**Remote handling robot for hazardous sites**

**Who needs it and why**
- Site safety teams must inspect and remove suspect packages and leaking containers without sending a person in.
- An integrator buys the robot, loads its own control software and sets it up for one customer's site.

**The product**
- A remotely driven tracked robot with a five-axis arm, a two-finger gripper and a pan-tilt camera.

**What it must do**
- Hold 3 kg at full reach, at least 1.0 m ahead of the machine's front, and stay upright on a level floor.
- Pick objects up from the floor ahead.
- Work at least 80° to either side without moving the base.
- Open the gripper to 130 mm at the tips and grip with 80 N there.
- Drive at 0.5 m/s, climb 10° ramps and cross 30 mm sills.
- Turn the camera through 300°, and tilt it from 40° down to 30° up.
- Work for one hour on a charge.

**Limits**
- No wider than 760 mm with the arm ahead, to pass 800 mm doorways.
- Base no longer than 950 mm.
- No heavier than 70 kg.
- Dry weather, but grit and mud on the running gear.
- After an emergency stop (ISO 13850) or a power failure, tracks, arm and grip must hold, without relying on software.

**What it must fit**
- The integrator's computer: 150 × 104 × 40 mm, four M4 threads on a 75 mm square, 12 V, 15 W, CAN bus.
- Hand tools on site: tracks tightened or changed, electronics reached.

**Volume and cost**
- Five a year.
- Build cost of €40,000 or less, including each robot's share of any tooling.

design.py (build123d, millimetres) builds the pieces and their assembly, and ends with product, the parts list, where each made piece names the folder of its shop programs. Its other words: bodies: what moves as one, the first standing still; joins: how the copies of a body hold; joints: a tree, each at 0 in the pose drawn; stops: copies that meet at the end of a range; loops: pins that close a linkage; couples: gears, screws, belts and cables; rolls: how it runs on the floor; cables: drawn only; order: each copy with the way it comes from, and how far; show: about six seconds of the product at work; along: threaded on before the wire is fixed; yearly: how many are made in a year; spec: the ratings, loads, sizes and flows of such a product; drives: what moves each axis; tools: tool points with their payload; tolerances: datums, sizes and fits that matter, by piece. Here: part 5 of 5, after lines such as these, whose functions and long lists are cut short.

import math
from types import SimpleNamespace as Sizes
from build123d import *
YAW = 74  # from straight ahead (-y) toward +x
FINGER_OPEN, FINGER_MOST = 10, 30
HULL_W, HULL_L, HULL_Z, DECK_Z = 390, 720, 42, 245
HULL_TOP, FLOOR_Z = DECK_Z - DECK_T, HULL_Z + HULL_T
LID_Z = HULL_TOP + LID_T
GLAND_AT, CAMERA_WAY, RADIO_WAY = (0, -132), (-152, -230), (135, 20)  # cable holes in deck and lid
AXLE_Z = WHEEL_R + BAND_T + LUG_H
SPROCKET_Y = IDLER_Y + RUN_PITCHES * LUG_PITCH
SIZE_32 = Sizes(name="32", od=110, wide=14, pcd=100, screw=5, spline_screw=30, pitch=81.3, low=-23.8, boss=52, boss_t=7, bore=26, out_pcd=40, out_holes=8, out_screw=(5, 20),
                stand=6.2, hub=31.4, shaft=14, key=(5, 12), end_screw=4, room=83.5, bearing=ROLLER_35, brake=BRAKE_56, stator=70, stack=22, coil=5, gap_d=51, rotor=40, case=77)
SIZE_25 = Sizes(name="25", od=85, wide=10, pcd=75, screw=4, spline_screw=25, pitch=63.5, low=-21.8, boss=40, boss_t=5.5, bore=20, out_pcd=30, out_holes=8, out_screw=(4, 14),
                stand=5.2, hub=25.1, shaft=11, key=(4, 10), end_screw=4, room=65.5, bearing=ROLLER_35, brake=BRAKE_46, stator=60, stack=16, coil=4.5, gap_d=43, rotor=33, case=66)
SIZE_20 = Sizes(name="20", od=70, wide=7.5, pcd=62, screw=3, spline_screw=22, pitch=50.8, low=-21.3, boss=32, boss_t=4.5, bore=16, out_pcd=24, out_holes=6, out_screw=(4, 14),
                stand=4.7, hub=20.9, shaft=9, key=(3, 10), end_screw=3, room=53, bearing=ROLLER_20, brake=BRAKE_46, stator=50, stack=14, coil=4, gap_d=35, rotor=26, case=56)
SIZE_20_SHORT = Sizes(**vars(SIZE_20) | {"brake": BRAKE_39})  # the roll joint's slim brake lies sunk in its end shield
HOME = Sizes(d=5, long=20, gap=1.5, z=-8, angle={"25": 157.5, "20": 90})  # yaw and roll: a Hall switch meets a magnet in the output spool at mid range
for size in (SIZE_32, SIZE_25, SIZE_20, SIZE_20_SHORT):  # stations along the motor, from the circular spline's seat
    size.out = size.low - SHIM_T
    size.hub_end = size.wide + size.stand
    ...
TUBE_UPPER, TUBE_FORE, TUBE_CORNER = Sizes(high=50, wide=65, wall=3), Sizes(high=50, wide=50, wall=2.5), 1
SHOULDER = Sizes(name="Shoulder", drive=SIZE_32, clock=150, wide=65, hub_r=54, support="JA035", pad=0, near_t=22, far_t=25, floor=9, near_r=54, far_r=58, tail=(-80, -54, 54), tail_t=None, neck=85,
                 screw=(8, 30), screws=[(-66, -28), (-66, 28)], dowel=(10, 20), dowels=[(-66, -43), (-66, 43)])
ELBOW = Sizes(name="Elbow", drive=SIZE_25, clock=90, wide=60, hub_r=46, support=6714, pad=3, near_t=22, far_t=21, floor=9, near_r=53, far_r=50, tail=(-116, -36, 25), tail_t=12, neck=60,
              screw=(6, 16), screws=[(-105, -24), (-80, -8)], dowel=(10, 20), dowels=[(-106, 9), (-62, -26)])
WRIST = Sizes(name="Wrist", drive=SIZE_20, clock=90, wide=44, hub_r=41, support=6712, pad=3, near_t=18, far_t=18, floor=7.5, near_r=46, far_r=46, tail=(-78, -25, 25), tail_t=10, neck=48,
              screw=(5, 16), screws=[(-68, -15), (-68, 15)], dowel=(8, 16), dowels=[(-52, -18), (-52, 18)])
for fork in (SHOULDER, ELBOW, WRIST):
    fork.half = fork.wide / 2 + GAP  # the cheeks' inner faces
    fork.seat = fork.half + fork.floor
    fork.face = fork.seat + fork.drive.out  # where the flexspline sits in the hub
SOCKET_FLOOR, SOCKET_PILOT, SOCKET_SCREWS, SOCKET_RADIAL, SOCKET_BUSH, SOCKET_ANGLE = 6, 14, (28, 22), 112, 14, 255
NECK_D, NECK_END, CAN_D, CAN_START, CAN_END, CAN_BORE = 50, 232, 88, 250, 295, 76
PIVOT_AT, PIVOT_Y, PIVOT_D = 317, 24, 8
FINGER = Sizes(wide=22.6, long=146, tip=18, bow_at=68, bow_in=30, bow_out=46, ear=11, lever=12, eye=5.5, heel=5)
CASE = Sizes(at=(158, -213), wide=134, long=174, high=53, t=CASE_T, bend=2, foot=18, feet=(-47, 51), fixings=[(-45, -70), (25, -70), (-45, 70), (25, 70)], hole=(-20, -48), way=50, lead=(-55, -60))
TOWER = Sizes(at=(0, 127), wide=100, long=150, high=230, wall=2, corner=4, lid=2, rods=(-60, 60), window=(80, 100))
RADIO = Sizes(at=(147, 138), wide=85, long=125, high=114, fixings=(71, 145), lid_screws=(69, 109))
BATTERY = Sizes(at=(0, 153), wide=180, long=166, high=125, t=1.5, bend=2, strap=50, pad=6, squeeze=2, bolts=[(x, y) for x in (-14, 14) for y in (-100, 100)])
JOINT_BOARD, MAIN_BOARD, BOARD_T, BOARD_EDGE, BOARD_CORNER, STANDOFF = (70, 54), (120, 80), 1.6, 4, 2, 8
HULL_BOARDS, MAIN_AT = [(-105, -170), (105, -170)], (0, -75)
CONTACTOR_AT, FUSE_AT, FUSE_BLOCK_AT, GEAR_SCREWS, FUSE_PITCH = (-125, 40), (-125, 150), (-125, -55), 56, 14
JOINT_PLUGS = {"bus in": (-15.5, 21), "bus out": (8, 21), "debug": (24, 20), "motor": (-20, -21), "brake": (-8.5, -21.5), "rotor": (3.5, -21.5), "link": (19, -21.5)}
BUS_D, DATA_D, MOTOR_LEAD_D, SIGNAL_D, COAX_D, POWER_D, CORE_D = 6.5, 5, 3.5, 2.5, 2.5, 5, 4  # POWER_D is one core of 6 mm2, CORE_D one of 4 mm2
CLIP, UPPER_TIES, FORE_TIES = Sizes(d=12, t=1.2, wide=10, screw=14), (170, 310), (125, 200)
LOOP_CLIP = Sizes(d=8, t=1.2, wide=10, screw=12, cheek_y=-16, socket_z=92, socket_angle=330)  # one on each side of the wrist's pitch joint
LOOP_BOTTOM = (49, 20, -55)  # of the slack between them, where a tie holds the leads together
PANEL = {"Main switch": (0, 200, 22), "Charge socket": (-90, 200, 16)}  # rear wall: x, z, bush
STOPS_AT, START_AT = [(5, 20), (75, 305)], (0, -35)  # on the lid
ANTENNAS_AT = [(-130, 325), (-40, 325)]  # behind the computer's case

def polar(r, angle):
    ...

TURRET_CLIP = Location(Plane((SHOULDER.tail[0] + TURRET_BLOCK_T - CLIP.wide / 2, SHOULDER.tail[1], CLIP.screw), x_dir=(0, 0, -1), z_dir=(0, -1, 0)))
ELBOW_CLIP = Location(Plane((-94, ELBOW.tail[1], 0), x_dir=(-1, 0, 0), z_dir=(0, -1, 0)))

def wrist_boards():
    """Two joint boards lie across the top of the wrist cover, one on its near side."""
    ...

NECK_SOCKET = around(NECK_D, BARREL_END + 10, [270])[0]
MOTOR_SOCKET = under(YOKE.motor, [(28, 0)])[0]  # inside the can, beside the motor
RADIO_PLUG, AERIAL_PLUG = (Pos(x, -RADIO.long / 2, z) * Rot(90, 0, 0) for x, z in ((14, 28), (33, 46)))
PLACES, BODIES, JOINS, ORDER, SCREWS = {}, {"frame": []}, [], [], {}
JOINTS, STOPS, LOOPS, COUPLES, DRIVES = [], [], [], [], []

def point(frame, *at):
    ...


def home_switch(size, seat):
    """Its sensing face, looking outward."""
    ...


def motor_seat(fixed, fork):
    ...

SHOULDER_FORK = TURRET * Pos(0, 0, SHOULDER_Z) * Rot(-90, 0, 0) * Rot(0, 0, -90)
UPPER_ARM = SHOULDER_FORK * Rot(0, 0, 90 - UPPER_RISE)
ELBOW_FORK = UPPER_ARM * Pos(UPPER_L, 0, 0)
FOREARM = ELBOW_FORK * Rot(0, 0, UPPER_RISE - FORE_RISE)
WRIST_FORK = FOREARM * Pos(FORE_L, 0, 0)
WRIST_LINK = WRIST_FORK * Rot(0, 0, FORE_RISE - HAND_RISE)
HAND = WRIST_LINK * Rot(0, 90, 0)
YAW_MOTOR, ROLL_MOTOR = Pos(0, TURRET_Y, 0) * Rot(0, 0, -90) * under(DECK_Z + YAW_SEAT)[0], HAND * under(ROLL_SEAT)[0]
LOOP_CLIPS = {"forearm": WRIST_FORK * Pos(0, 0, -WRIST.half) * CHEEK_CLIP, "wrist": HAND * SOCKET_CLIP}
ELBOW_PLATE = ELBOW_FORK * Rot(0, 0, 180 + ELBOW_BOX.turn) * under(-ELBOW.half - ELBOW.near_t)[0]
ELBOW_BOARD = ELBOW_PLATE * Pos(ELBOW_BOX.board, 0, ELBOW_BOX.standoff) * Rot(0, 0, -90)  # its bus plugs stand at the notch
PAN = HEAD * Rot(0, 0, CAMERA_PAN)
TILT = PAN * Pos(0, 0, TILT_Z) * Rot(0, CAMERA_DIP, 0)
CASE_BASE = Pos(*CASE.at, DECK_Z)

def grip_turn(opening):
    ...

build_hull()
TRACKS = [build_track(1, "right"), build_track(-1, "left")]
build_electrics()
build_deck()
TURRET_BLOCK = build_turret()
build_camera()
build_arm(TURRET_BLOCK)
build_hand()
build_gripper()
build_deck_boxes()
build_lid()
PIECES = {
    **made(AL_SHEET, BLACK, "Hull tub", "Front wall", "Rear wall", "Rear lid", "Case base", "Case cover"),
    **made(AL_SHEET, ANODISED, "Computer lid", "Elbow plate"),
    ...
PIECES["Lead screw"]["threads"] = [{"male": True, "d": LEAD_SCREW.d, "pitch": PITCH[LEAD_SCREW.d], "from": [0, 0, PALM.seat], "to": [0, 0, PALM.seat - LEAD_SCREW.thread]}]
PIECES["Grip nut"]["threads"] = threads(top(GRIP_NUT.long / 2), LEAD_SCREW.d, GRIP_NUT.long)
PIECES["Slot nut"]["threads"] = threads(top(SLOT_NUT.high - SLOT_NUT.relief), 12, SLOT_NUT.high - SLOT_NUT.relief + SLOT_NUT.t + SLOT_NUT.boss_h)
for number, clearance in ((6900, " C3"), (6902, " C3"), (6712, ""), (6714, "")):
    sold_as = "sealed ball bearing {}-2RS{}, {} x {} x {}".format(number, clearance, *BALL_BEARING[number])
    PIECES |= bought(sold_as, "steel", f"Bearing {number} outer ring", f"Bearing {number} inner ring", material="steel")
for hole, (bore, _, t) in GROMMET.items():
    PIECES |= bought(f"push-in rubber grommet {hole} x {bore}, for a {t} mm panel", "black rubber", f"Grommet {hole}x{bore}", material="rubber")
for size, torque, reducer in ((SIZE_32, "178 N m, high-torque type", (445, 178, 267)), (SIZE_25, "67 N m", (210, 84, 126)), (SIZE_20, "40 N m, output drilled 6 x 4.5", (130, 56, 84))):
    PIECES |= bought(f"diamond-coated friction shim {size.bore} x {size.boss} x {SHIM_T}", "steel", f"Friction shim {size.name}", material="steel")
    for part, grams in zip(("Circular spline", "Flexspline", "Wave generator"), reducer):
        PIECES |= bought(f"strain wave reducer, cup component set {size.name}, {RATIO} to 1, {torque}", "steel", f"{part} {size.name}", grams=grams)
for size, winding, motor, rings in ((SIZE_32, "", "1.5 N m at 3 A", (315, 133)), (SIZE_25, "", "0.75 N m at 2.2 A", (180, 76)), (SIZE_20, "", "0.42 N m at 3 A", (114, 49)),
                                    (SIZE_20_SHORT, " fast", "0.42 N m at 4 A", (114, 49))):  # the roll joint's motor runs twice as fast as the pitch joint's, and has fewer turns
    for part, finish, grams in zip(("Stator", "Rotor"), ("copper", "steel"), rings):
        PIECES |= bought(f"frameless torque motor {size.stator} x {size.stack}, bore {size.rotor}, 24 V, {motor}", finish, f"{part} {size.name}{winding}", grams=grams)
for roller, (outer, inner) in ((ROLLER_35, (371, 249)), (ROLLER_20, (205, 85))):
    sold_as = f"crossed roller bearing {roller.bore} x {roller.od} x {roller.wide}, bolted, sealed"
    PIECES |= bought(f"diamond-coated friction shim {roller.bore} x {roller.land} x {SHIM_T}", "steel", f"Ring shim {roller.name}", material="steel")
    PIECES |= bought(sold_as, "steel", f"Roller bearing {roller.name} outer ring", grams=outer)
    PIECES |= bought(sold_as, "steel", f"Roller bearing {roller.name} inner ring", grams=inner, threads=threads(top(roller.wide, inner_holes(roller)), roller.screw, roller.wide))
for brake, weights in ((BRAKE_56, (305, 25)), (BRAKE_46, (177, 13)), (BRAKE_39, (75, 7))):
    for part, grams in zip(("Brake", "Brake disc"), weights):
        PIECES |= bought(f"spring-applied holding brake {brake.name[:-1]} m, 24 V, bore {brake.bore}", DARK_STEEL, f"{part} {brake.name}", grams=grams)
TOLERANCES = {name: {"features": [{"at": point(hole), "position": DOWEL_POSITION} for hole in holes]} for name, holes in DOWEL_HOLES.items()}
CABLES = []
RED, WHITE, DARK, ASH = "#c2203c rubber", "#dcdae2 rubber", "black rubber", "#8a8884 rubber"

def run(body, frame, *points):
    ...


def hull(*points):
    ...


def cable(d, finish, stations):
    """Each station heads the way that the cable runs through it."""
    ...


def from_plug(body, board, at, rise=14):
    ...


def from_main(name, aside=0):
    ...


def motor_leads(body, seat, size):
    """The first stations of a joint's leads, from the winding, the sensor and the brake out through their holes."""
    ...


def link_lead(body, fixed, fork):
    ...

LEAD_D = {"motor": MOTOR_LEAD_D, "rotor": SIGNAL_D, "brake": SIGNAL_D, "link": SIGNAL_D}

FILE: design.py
def lay_hull():
    def stud(at, end, z, way=0):
        return hull(*[(at[0] + way * FUSE_PITCH, at[1] + 10 * end, z + rise) for rise in (-1, 22)])

    def to_controller(x, y, reach):
        return run("frame", CASE_BASE * Pos(*CASE.hole, 0), (x, y, -45), (x, y, -12), (x + reach, 16.5, 13), (x + reach, 21, 13.5))

    def panel(name, x):
        return hull((PANEL[name][0] + x, HULL_L / 2 - 44, PANEL[name][1]), (PANEL[name][0] + x, HULL_L / 2 - 62, PANEL[name][1]))

    def button(at, x):
        return hull((at[0] + x, at[1], LID_Z - 44), (at[0] + x, at[1], LID_Z - 56))

    def loop(x):
        """From the main board's side, down and up beside the battery."""
        return hull((x - 40, -15, 125), (x, 60, 85), (x, 150, 62), (x, 205, 110), (x - 4, 170, 165))

    def antenna(at):
        return hull((at[0] + 12, at[1] - 45, 208), (at[0] + 2, at[1] - 12, 200), (*at, LID_Z - 28), (*at, LID_Z - 19))

    pole = FLOOR_Z + BATTERY.t + BATTERY.high + 7
    plus, minus = (hull((-65, BATTERY.at[1] + y, pole), (-67, BATTERY.at[1] + y, pole + 10)) for y in (60, -60))
    fuse_in, fuse_out, line, load = stud(FUSE_AT, 1, FLOOR_Z + 36), stud(FUSE_AT, -1, FLOOR_Z + 36), stud(CONTACTOR_AT, 1, FLOOR_Z + 62), stud(CONTACTOR_AT, -1, FLOOR_Z + 62)
    cable(POWER_D, RED, plus + hull((-92, 205, 205), (-120, 174, 165)) + fuse_in[::-1])
    cable(POWER_D, RED, fuse_out + hull((-140, 165, 195), (-60, 250, 218)) + panel("Main switch", -4)[::-1])
    cable(POWER_D, RED, panel("Main switch", 4) + hull((-25, 210, 216), (-108, 85, 200)) + line[::-1])
    cable(POWER_D, RED, load + hull((-90, -15, 170), (90, -215, 165)) + to_controller(-9, -6, 0))
    cable(POWER_D, DARK, minus + hull((-50, 55, 209), (-32, -48, 186), (95, -210, 172)) + to_controller(-3, -6, 0))
    feeds, fused = ([stud(FUSE_BLOCK_AT, end, FLOOR_Z + 36, way) for way in (1, 0, -1)] for end in (1, -1))
    for feed, start in zip(feeds, (line + hull((-108, 22, 165), (-108, -28, 145)), load + hull((-125, -5, 150)), fuse_out + hull((-148, 105, 150), (-150, -15, 140)))):
        cable(POWER_D, RED, start + feed[::-1])
    cable(SIGNAL_D, RED, fused[0] + hull((-80, -58, 128)) + from_main("battery")[::-1])
    cable(SIGNAL_D, DARK, minus + hull((-58, 62, 198), (-46, -20, 140)) + from_main("battery")[::-1])
    cable(CORE_D, RED, fused[1] + hull((-80, -66, 145)) + from_main("drive", -3.6)[::-1])
    cable(CORE_D, DARK, minus + hull((-52, 62, 202), (-28, -20, 140)) + from_main("drive", 3.6)[::-1])
    cable(SIGNAL_D, RED, panel("Charge socket", -3) + hull((-120, 240, 215), (-140, 120, 212), (-155, -30, 165)) + fused[2][::-1])
    cable(SIGNAL_D, DARK, panel("Charge socket", 3) + hull((-90, 230, 222), (-78, 120, 210)) + minus[::-1])
    front, rear = STOPS_AT
    cable(2, RED, from_main("stop", -2.5) + loop(112) + hull((70, 60, 190), (25, 25, 172)) + button(front, 4)[::-1])
    cable(2, RED, button(front, -4) + hull((20, 50, 184), (60, 150, 205), (68, 280, 175)) + button(rear, -4)[::-1])
    cable(2, WHITE, from_main("stop") + loop(115) + hull((100, 200, 200), (86, 280, 175)) + button(rear, 4)[::-1])
    cable(2, RED, button(front, 4) + hull((6, -7, 174)) + button(START_AT, -4)[::-1])
    cable(2, ASH, from_main("stop", 2.5) + loop(118) + hull((76, 40, 186), (26, -28, 170)) + button(START_AT, 4)[::-1])
    cable(MOTOR_LEAD_D, ASH, hull((CONTACTOR_AT[0] + 21, CONTACTOR_AT[1], 70), (-85, 32, 72), (-30, -20, 100)) + from_main("coil")[::-1])
    for side, ways in ((1, ((7, -6), (11.5, -5), (10.5, 3))), (-1, ((2, -6), (1, -1), (5, 3)))):
        for k, ((x, y), d, finish) in enumerate(zip(ways, (CORE_D, CORE_D, DATA_D), (RED, DARK, ASH))):
            out, lane = side * (28 + 8 * k), side * 9 + 6 * k
            cable(d, finish, hull((out, SPROCKET_Y - 8, AXLE_Z + 31), (out, SPROCKET_Y - 22, 178), (72 + 2 * lane, 200, 214), (118 + lane, -190, 172)) + to_controller(x, y, 1.5 * k))
    cable(MOTOR_LEAD_D, ASH, from_main("tracks") + hull((95, -235, 170)) + to_controller(-10, 5, -4))

    # converter, computer, radio and camera
    for x, y, finish, plug, start in ((-3, -1, RED, "converter", [(-29, -70, 94), (-44, -69, 93)]), (-1, -5, DARK, "converter", [(-29, -70, 71), (-44, -69, 72)]), (2, 1, ASH, "12 V", [(-43, -35, 95), (-54, -42, 90)])):
        lid, deck = (CASE.lead[0] + 0.9 * x, CASE.lead[1] + 0.8 * y + 1.6), (CASE.hole[0] + 2 * x, CASE.hole[1] - 12)
        cable(SIGNAL_D, finish, run("frame", CASE_BASE, *start, (*lid, 58), (*lid, 46), (*deck, 12), (*deck, -25), (-30, -20, -95)) + from_main(plug)[::-1])
    tower, radio = Pos(*TOWER.at, LID_Z), Pos(*RADIO.at, LID_Z)
    cable(DATA_D, ASH, from_main("computer") + loop(124) + hull((70, 120, 200)) + run("frame", tower, (0, -20, -36), (-30, -20, 5), (-30, -20, 46)))
    cable(COAX_D, DARK, run("frame", tower, (-30, 20, 46), (-30, 22, 0), (-45, 75, -22)) + antenna(ANTENNAS_AT[0]))
    way = [hull((RADIO_WAY[0] + x, RADIO_WAY[1] + y, 228), (RADIO_WAY[0] + x, RADIO_WAY[1] + y, 252)) for x, y in ((-2.5, -1.5), (1.5, -2.5), (2, 3))]
    video = hull((CAMERA_WAY[0] + 3.5, CAMERA_WAY[1], DECK_Z + 4), (CAMERA_WAY[0] + 3.5, CAMERA_WAY[1], 215), (-100, -130, 175), (0, -85, 150))
    for x, start, through in ((-3, from_main("radio") + loop(132), way[0]), (3, video + loop(138), way[1])):
        cable(MOTOR_LEAD_D, DARK, start + hull((134 + x, 60, 190)) + through + run("frame", radio * RADIO_PLUG, (x - 5, 0, 42), (x, 0, 25)))
    cable(COAX_D, DARK, run("frame", radio * AERIAL_PLUG, (0, -21, 7), (0, -30, 14), (-10, -28, 36), (-32, -17, 50)) + way[2][::-1] + hull((125, 70, 222), (40, 240, 226)) + antenna(ANTENNAS_AT[1]))
    cable(DATA_D, ASH, hull((CAMERA_WAY[0] - 2.5, CAMERA_WAY[1], DECK_Z + 4), (CAMERA_WAY[0] - 2.5, CAMERA_WAY[1], 215), (-40, -140, 150)) + from_main("camera")[::-1])
    cable(3, ASH, run("camera", TILT, (-66, 30, 30), (-60, 42, 26), (-34, 46, 16)) + run("camera table", PAN, (-12, 46, 142), (-12, 44, 118)))


def lay_turret():
    yaw, shoulder = (Pos(*at, HULL_Z + STANDOFF) for at in HULL_BOARDS)
    for name, board, x in (("yaw", yaw, -85), ("shoulder", shoulder, 45)):
        cable(BUS_D, ASH, from_main(name) + hull((x, -130, 110)) + from_plug("frame", board, JOINT_PLUGS["bus in"], 25)[::-1])
    for name, start in motor_leads("frame", YAW_MOTOR, SIZE_25).items():
        x, y = JOINT_PLUGS[name]
        cable(LEAD_D[name], DARK, start + hull((-85 + x, -212, start[-1][1].Z - 35)) + from_plug("frame", yaw, (x, y), 25)[::-1])

    cable(SIGNAL_D, DARK, run("frame", home_switch(SIZE_25, YAW_MOTOR), (0, 0, HOME.long - 1), (0, 0, 38)) + hull((-27, -160, 296), (GLAND_AT[0] - 7, GLAND_AT[1], 255), (GLAND_AT[0] - 7, GLAND_AT[1], 230), (-60, -140, 150))
          + from_plug("frame", yaw, JOINT_PLUGS["link"], 25)[::-1])

    def through_deck(u, v):
        """Up through the grommet, round the pedestal with slack for the yaw, and through the clip on the turret."""
        x, y = GLAND_AT[0] + 1.5 * u, GLAND_AT[1] + 1.5 * v
        return (hull((x + 25, y - 10, 170), (x, y, 230), (x, y, 255)) + run("turret", SHOULDER_FORK, (-125 + u, -82 + v, 118), (-140 + u, -92 + v, 58))
                + run("turret", SHOULDER_FORK * TURRET_CLIP * Pos(u, 0, CLIP.d / 2 + CLIP.t + v), (-6, -30, 12), (0, -6, 0), (0, 6, 0)))

    leads = motor_leads("turret", motor_seat(SHOULDER_FORK, SHOULDER), SIZE_32)
    for name, (u, v), bend in (("motor", (-3.5, -1.5), [(-30, -72, 48), (-17, -66, 91)]), ("rotor", (-3, 2.5), [(-25, -78, 50), (3, -62, 142)]), ("brake", (-0.5, 4.2), [(-22, -82, 48), (0, -66, 142)])):
        cable(LEAD_D[name], DARK, from_plug("frame", shoulder, JOINT_PLUGS[name], 25) + through_deck(u, v) + run("turret", SHOULDER_FORK, *bend) + leads[name][::-1])
    cable(SIGNAL_D, DARK, from_plug("frame", shoulder, JOINT_PLUGS["link"], 25) + through_deck(3, 3.2) + run("turret", SHOULDER_FORK, (-38, -64, -20), (-25, -58, -56), (-8, -22, -62), (-1, -4, -64))
          + link_lead("turret", SHOULDER_FORK, SHOULDER)[::-1])
    far = TUBE_UPPER.wide / 2 + BUS_D / 2
    cable(BUS_D, WHITE, from_main("arm") + through_deck(2, -1.5) + run("turret", SHOULDER_FORK, (-20, -78, 42), (42, -52, 86)) + run("upper arm", SHOULDER_FORK, (95, -32, 90), (119, 15, 90), (108, 54, 88), (76, 46, 80), (76, 0, 62))
          + run("upper arm", UPPER_ARM, (135, 6, far + 4), *[(x + k, 0, far) for x in UPPER_TIES for k in (-5, 5)], (345, -28, far)) + run("upper arm", ELBOW_FORK, (-146, -44, -10)) + from_elbow("bus in")[::-1])


def from_elbow(name):
    """From a plug of the elbow's board, over the bus plugs and out through the notch in its cover."""
    x, y = JOINT_PLUGS[name]
    if y > 0:
        return run("upper arm", ELBOW_BOARD, (x, y - 2, 13), (x, 33, 20), (x, 52, 17))
    lane, high = {"motor": (-9, 18), "brake": (-3.5, 11), "rotor": (1, 11)}[name]
    return run("upper arm", ELBOW_BOARD, (x, y, high), ((2 * x + lane) / 3, y + 12, 22.3), (lane, 18, 23.2), (lane, 31, 23), (lane, 50, 16))


def lay_arm():
    def through_clip(u, v):
        return run("upper arm", ELBOW_FORK * ELBOW_CLIP * Pos(u, 0, CLIP.d / 2 + CLIP.t + v), (16, 36, 14), (0, 6, 0), (0, -6, 0))

    leads = motor_leads("upper arm", motor_seat(ELBOW_FORK, ELBOW), SIZE_25)
    for name, at, bend in (("motor", (-3.5, -1.5), [(-90, -38, 56), (-68, -22, 84)]), ("rotor", (-3, 2.5), [(-88, -44, 62), (-50, -40, 128)]), ("brake", (-0.5, 4.2), [(-91, -45, 62), (-54, -38, 126)])):
        cable(LEAD_D[name], RED, from_elbow(name) + through_clip(*at) + run("upper arm", ELBOW_FORK, *bend) + leads[name][::-1])
    cable(SIGNAL_D, DARK, link_lead("upper arm", ELBOW_FORK, ELBOW) + run("upper arm", ELBOW_PLATE, (10, -2, 8), (26, -8, 9), (34, -11, 10.3), (47, -11, 20), (61, -12, 25), (64, -23, 28), (53, -29, 28), (43, -23, 25)) + run("upper arm", ELBOW_BOARD, (*JOINT_PLUGS["link"], BOARD_T + 9)))

    def wrist(*points):
        return run("forearm", WRIST_FORK, *points)

    def to_board(k, name):
        return from_plug("forearm", WRIST_FORK * wrist_boards()[k], JOINT_PLUGS[name], 18)[::-1]

    # the bus crosses the elbow in a loop beside the motor, with slack for the straight arm
    far = TUBE_FORE.wide / 2 + BUS_D / 2
    cable(BUS_D, DARK, from_elbow("bus out") + run("upper arm", ELBOW_BOARD, (-3, 71, -1)) + through_clip(2.2, -0.8) + run("upper arm", ELBOW_FORK, (-104, -46, 54), (-122, -18, 104), (-112, 36, 118)) + run("forearm", ELBOW_FORK, (-76, 72, 106), (-38, 76, 70))
          + run("forearm", FOREARM, (92, 14, 38), *[(x + k, 0, far) for x in FORE_TIES for k in (-5, 5)]) + wrist((-152, -22, 30), (-148, -66, 8), (-133, -80, -12)) + to_board(0, "bus in"))
    leads = motor_leads("forearm", motor_seat(WRIST_FORK, WRIST), SIZE_20)
    for name, way in (("motor", [(-58, -28, 74), (-84, -72, 50), (-90, -86, 0)]), ("rotor", [(-42, -48, 112), (-68, -80, 50), (-77, -83, 16)]), ("brake", [(-46, -46, 110), (-72, -84, 45), (-79, -87, 6)])):
        cable(LEAD_D[name], DARK, leads[name] + wrist(*way) + to_board(0, name))
    cable(SIGNAL_D, DARK, link_lead("forearm", WRIST_FORK, WRIST) + wrist((-10, 1, -50), (-34, -4, -49), (-45, -26, -47), (-47, -58, -47), (-56, -74, -40), (-76, -86, -22), (-86, -91, 2), (-84, -85, 16)) + to_board(0, "link"))
    cable(BUS_D, WHITE, to_board(0, "bus out")[::-1] + wrist((-120, -89, -18), (-106, -64, -56), (-90, -34, -69), (-60, -20, -70), (-28, -22, -64), (-22, -48, -61), (-44, -72, -54), (-62, -88, -32)) + to_board(1, "bus in"))
    cable(BUS_D, WHITE, to_board(1, "bus out")[::-1] + wrist((-54, -93, 2), (-24, -96, -14), (-2, -74, -36), (7, -42, -54), (9, -10, -58), (2, 22, -54), (-26, 25, -58), (-62, 2, -75), (-93, -25, -84)) + to_board(2, "bus in"))

    # across the pitch joint to the roll motor, and on across the roll joint to the gripper
    def link(*points):
        return run("wrist", WRIST_LINK, *points)

    def service_loop(u, v):
        """Between its two clips the loop is 122 long; the pitch joint's lowest position takes 104. u and v place a lead in the bundle."""
        def through_clip(body, way):
            return run(body, LOOP_CLIPS[body] * Pos(0, 0, LOOP_CLIP.d / 2 + LOOP_CLIP.t) * way, (-5, u, v), (5, u, v))

        def bight(body, *stations):
            return run(body, WRIST_FORK, *[(x, y + spread * u, z + spread * v) for x, y, z, spread in stations])

        return (wrist((-14, LOOP_CLIP.cheek_y + 1.2 * u, -46.5 + 1.2 * v)) + through_clip("forearm", Rot(180, 0, 90))
                + bight("forearm", (17, -12, -47, 1.4), (32, 10, -53, 2), (*LOOP_BOTTOM, 1)) + bight("wrist", (66, 13, -49, 2), (80, -7, -39, 1.6)) + through_clip("wrist", Rot(180, 0, -90) * Rot(360 - LOOP_CLIP.socket_angle, 0, 0)))

    def down_the_side(name, x, rise, z):
        return to_board(1, name)[::-1] + wrist((x + 3, -rise, JOINT_PLUGS[name][0] - 12), (x, 10 - rise, z + 6), (x, -38, z))

    leads = motor_leads("wrist", ROLL_MOTOR, SIZE_20_SHORT)
    hole = HAND * Rot(0, 0, SOCKET_ANGLE)
    cable(MOTOR_LEAD_D, ASH, down_the_side("motor", -28, 83, -49) + service_loop(-1.4, 1.7) + link((107, -42, -27), (109, -53, -10)) + run("wrist", hole, (54, 4, 98), (41, 2, 95)) + leads["motor"][::-1])
    for name, finish, k, side, at in (("brake", WHITE, 3, (-29, 88, -53), (-2.6, -1)), ("rotor", RED, 0, (-33, 85, -53), (-0.6, -2.7))):
        cable(SIGNAL_D, finish, down_the_side(name, *side) + service_loop(*at) + link((109 - k, -44 - k / 2, -33 + k), (108 - k, -61, -8)) + run("wrist", hole, (56, -3, 97 - k), (40, -3, 94.5 - k), (32 + k / 2, -11, 78), (27.5 + k / 3, -15 + k / 2, 68), (24.2 + k / 3, -15.3 + 0.8 * k, 63)) + leads[name][1::-1])
    cable(SIGNAL_D, RED, down_the_side("link", -36, 83, -49) + service_loop(1.6, 2.2) + link((120, -35, -32), (146, -46, -14), (161, -55, -3)) + run("wrist", home_switch(SIZE_20, ROLL_MOTOR), (0, 0, HOME.long + 5), (0, 0, HOME.long - 1)))
    for finish, y, at in ((RED, 0, (1.9, -2.3)), (DARK, 3, (3, 0))):  # beyond the clip they are 235 long; half a turn of the roll joint takes 225
        cable(2, finish, to_board(2, "motor")[::-1] + wrist((-100, 4 + y, -75), (-70, -3 + y, -68), (-36, -11 + y, -56)) + service_loop(*at) + link((112, -37 + y, -37), (121, -58 + y, -22))
              + run("hand", WRIST_LINK, (132, -80 + y, 10), (150, -90 + y, 32), (176, -76 + y, 28), (202, -96 + y, 12), (212 - y, -78, 1.5 - y)) + run("hand", HAND * NECK_SOCKET, (0, y - 1.5, 25)))
    for finish, k in ((RED, 1), (DARK, -1)):  # inside the hand: a slack turn round the motor lets the gripper come out far enough to be unplugged
        gap, turn = NECK_D / 2 - 5.5, [(*polar(29, a), 252 + k + a / 100) for a in range(-45, 316, 45)]
        cable(1.4, finish, run("hand", HAND * NECK_SOCKET, (0, k, 3), (0, k, -3)) + run("hand", HAND, (k, -gap, 214), (k, -gap, 236), *turn) + run("hand", HAND * MOTOR_SOCKET, (0, 1.5 * k, 32), (0, 1.5 * k, 25)))
        cable(1.4, finish, run("hand", HAND * MOTOR_SOCKET, (0, -6 * k, 3), (-2, -12 * k, 8)) + run("hand", HAND, (14, 16 * k, 268), (6, 18.5 * k, 240), (5, 18.8 * k, 208), (5, 18.7 * k, 199), (4, 16 * k, 194.8), (0, 12 * k, 195)))


def show_step(seconds, driven, yaw, arm, opening, camera):
    names = "roll", "yaw", "shoulder", "elbow", "wrist pitch", "wrist roll", "grip", "camera pan", "camera tilt"
    return {"move": dict(zip(names, (driven, yaw, *arm, grip_turn(opening), *camera))), "seconds": seconds}


lay_hull()
lay_turret()
lay_arm()
FINGERTIPS = point(HAND, 0, 0, PIVOT_AT + FINGER.long - 10)

product = {
    "name": "Tracked robot with arm",
    "yearly": 5,
    "pieces": PIECES,
    "bodies": BODIES,
    "joins": JOINS,
    "joints": JOINTS,
    "stops": STOPS,
    "loops": LOOPS,
    "couples": COUPLES,
    "drives": DRIVES,
    "tools": [{"on": "Palm-1", "at": FINGERTIPS, "payload_kg": 3}],  # held straight ahead at full reach, it leaves 1.3 times the tipping moment and 12 degrees of slope; beyond half reach the controller holds the tracks to 0.1 m/s and 1 m/s2
    "rolls": {"along": [0, -1, 0], "wheels": TRACKS},
    "cables": CABLES,
    "tolerances": TOLERANCES,
    "order": ORDER,
    "show": [
        show_step(1.5, 300, -YAW, (0, 0, 0, 0), FINGER_OPEN, (60, 20)),
        show_step(1.5, 300, -YAW, (-67, 0, 10, 90), FINGER_MOST, (60, 20)),
        show_step(0.7, 300, -YAW, (-67, 0, 10, 90), 2, (60, 20)),
        show_step(1.2, 300, -YAW, (-10, -30, 35, 90), 2, (60, 20)),
        show_step(1.5, 0, 0, (0, 0, 0, 0), 2, (0, 0)),
    ],
    "spec": {"grams": 55000, "volts": 24},
}
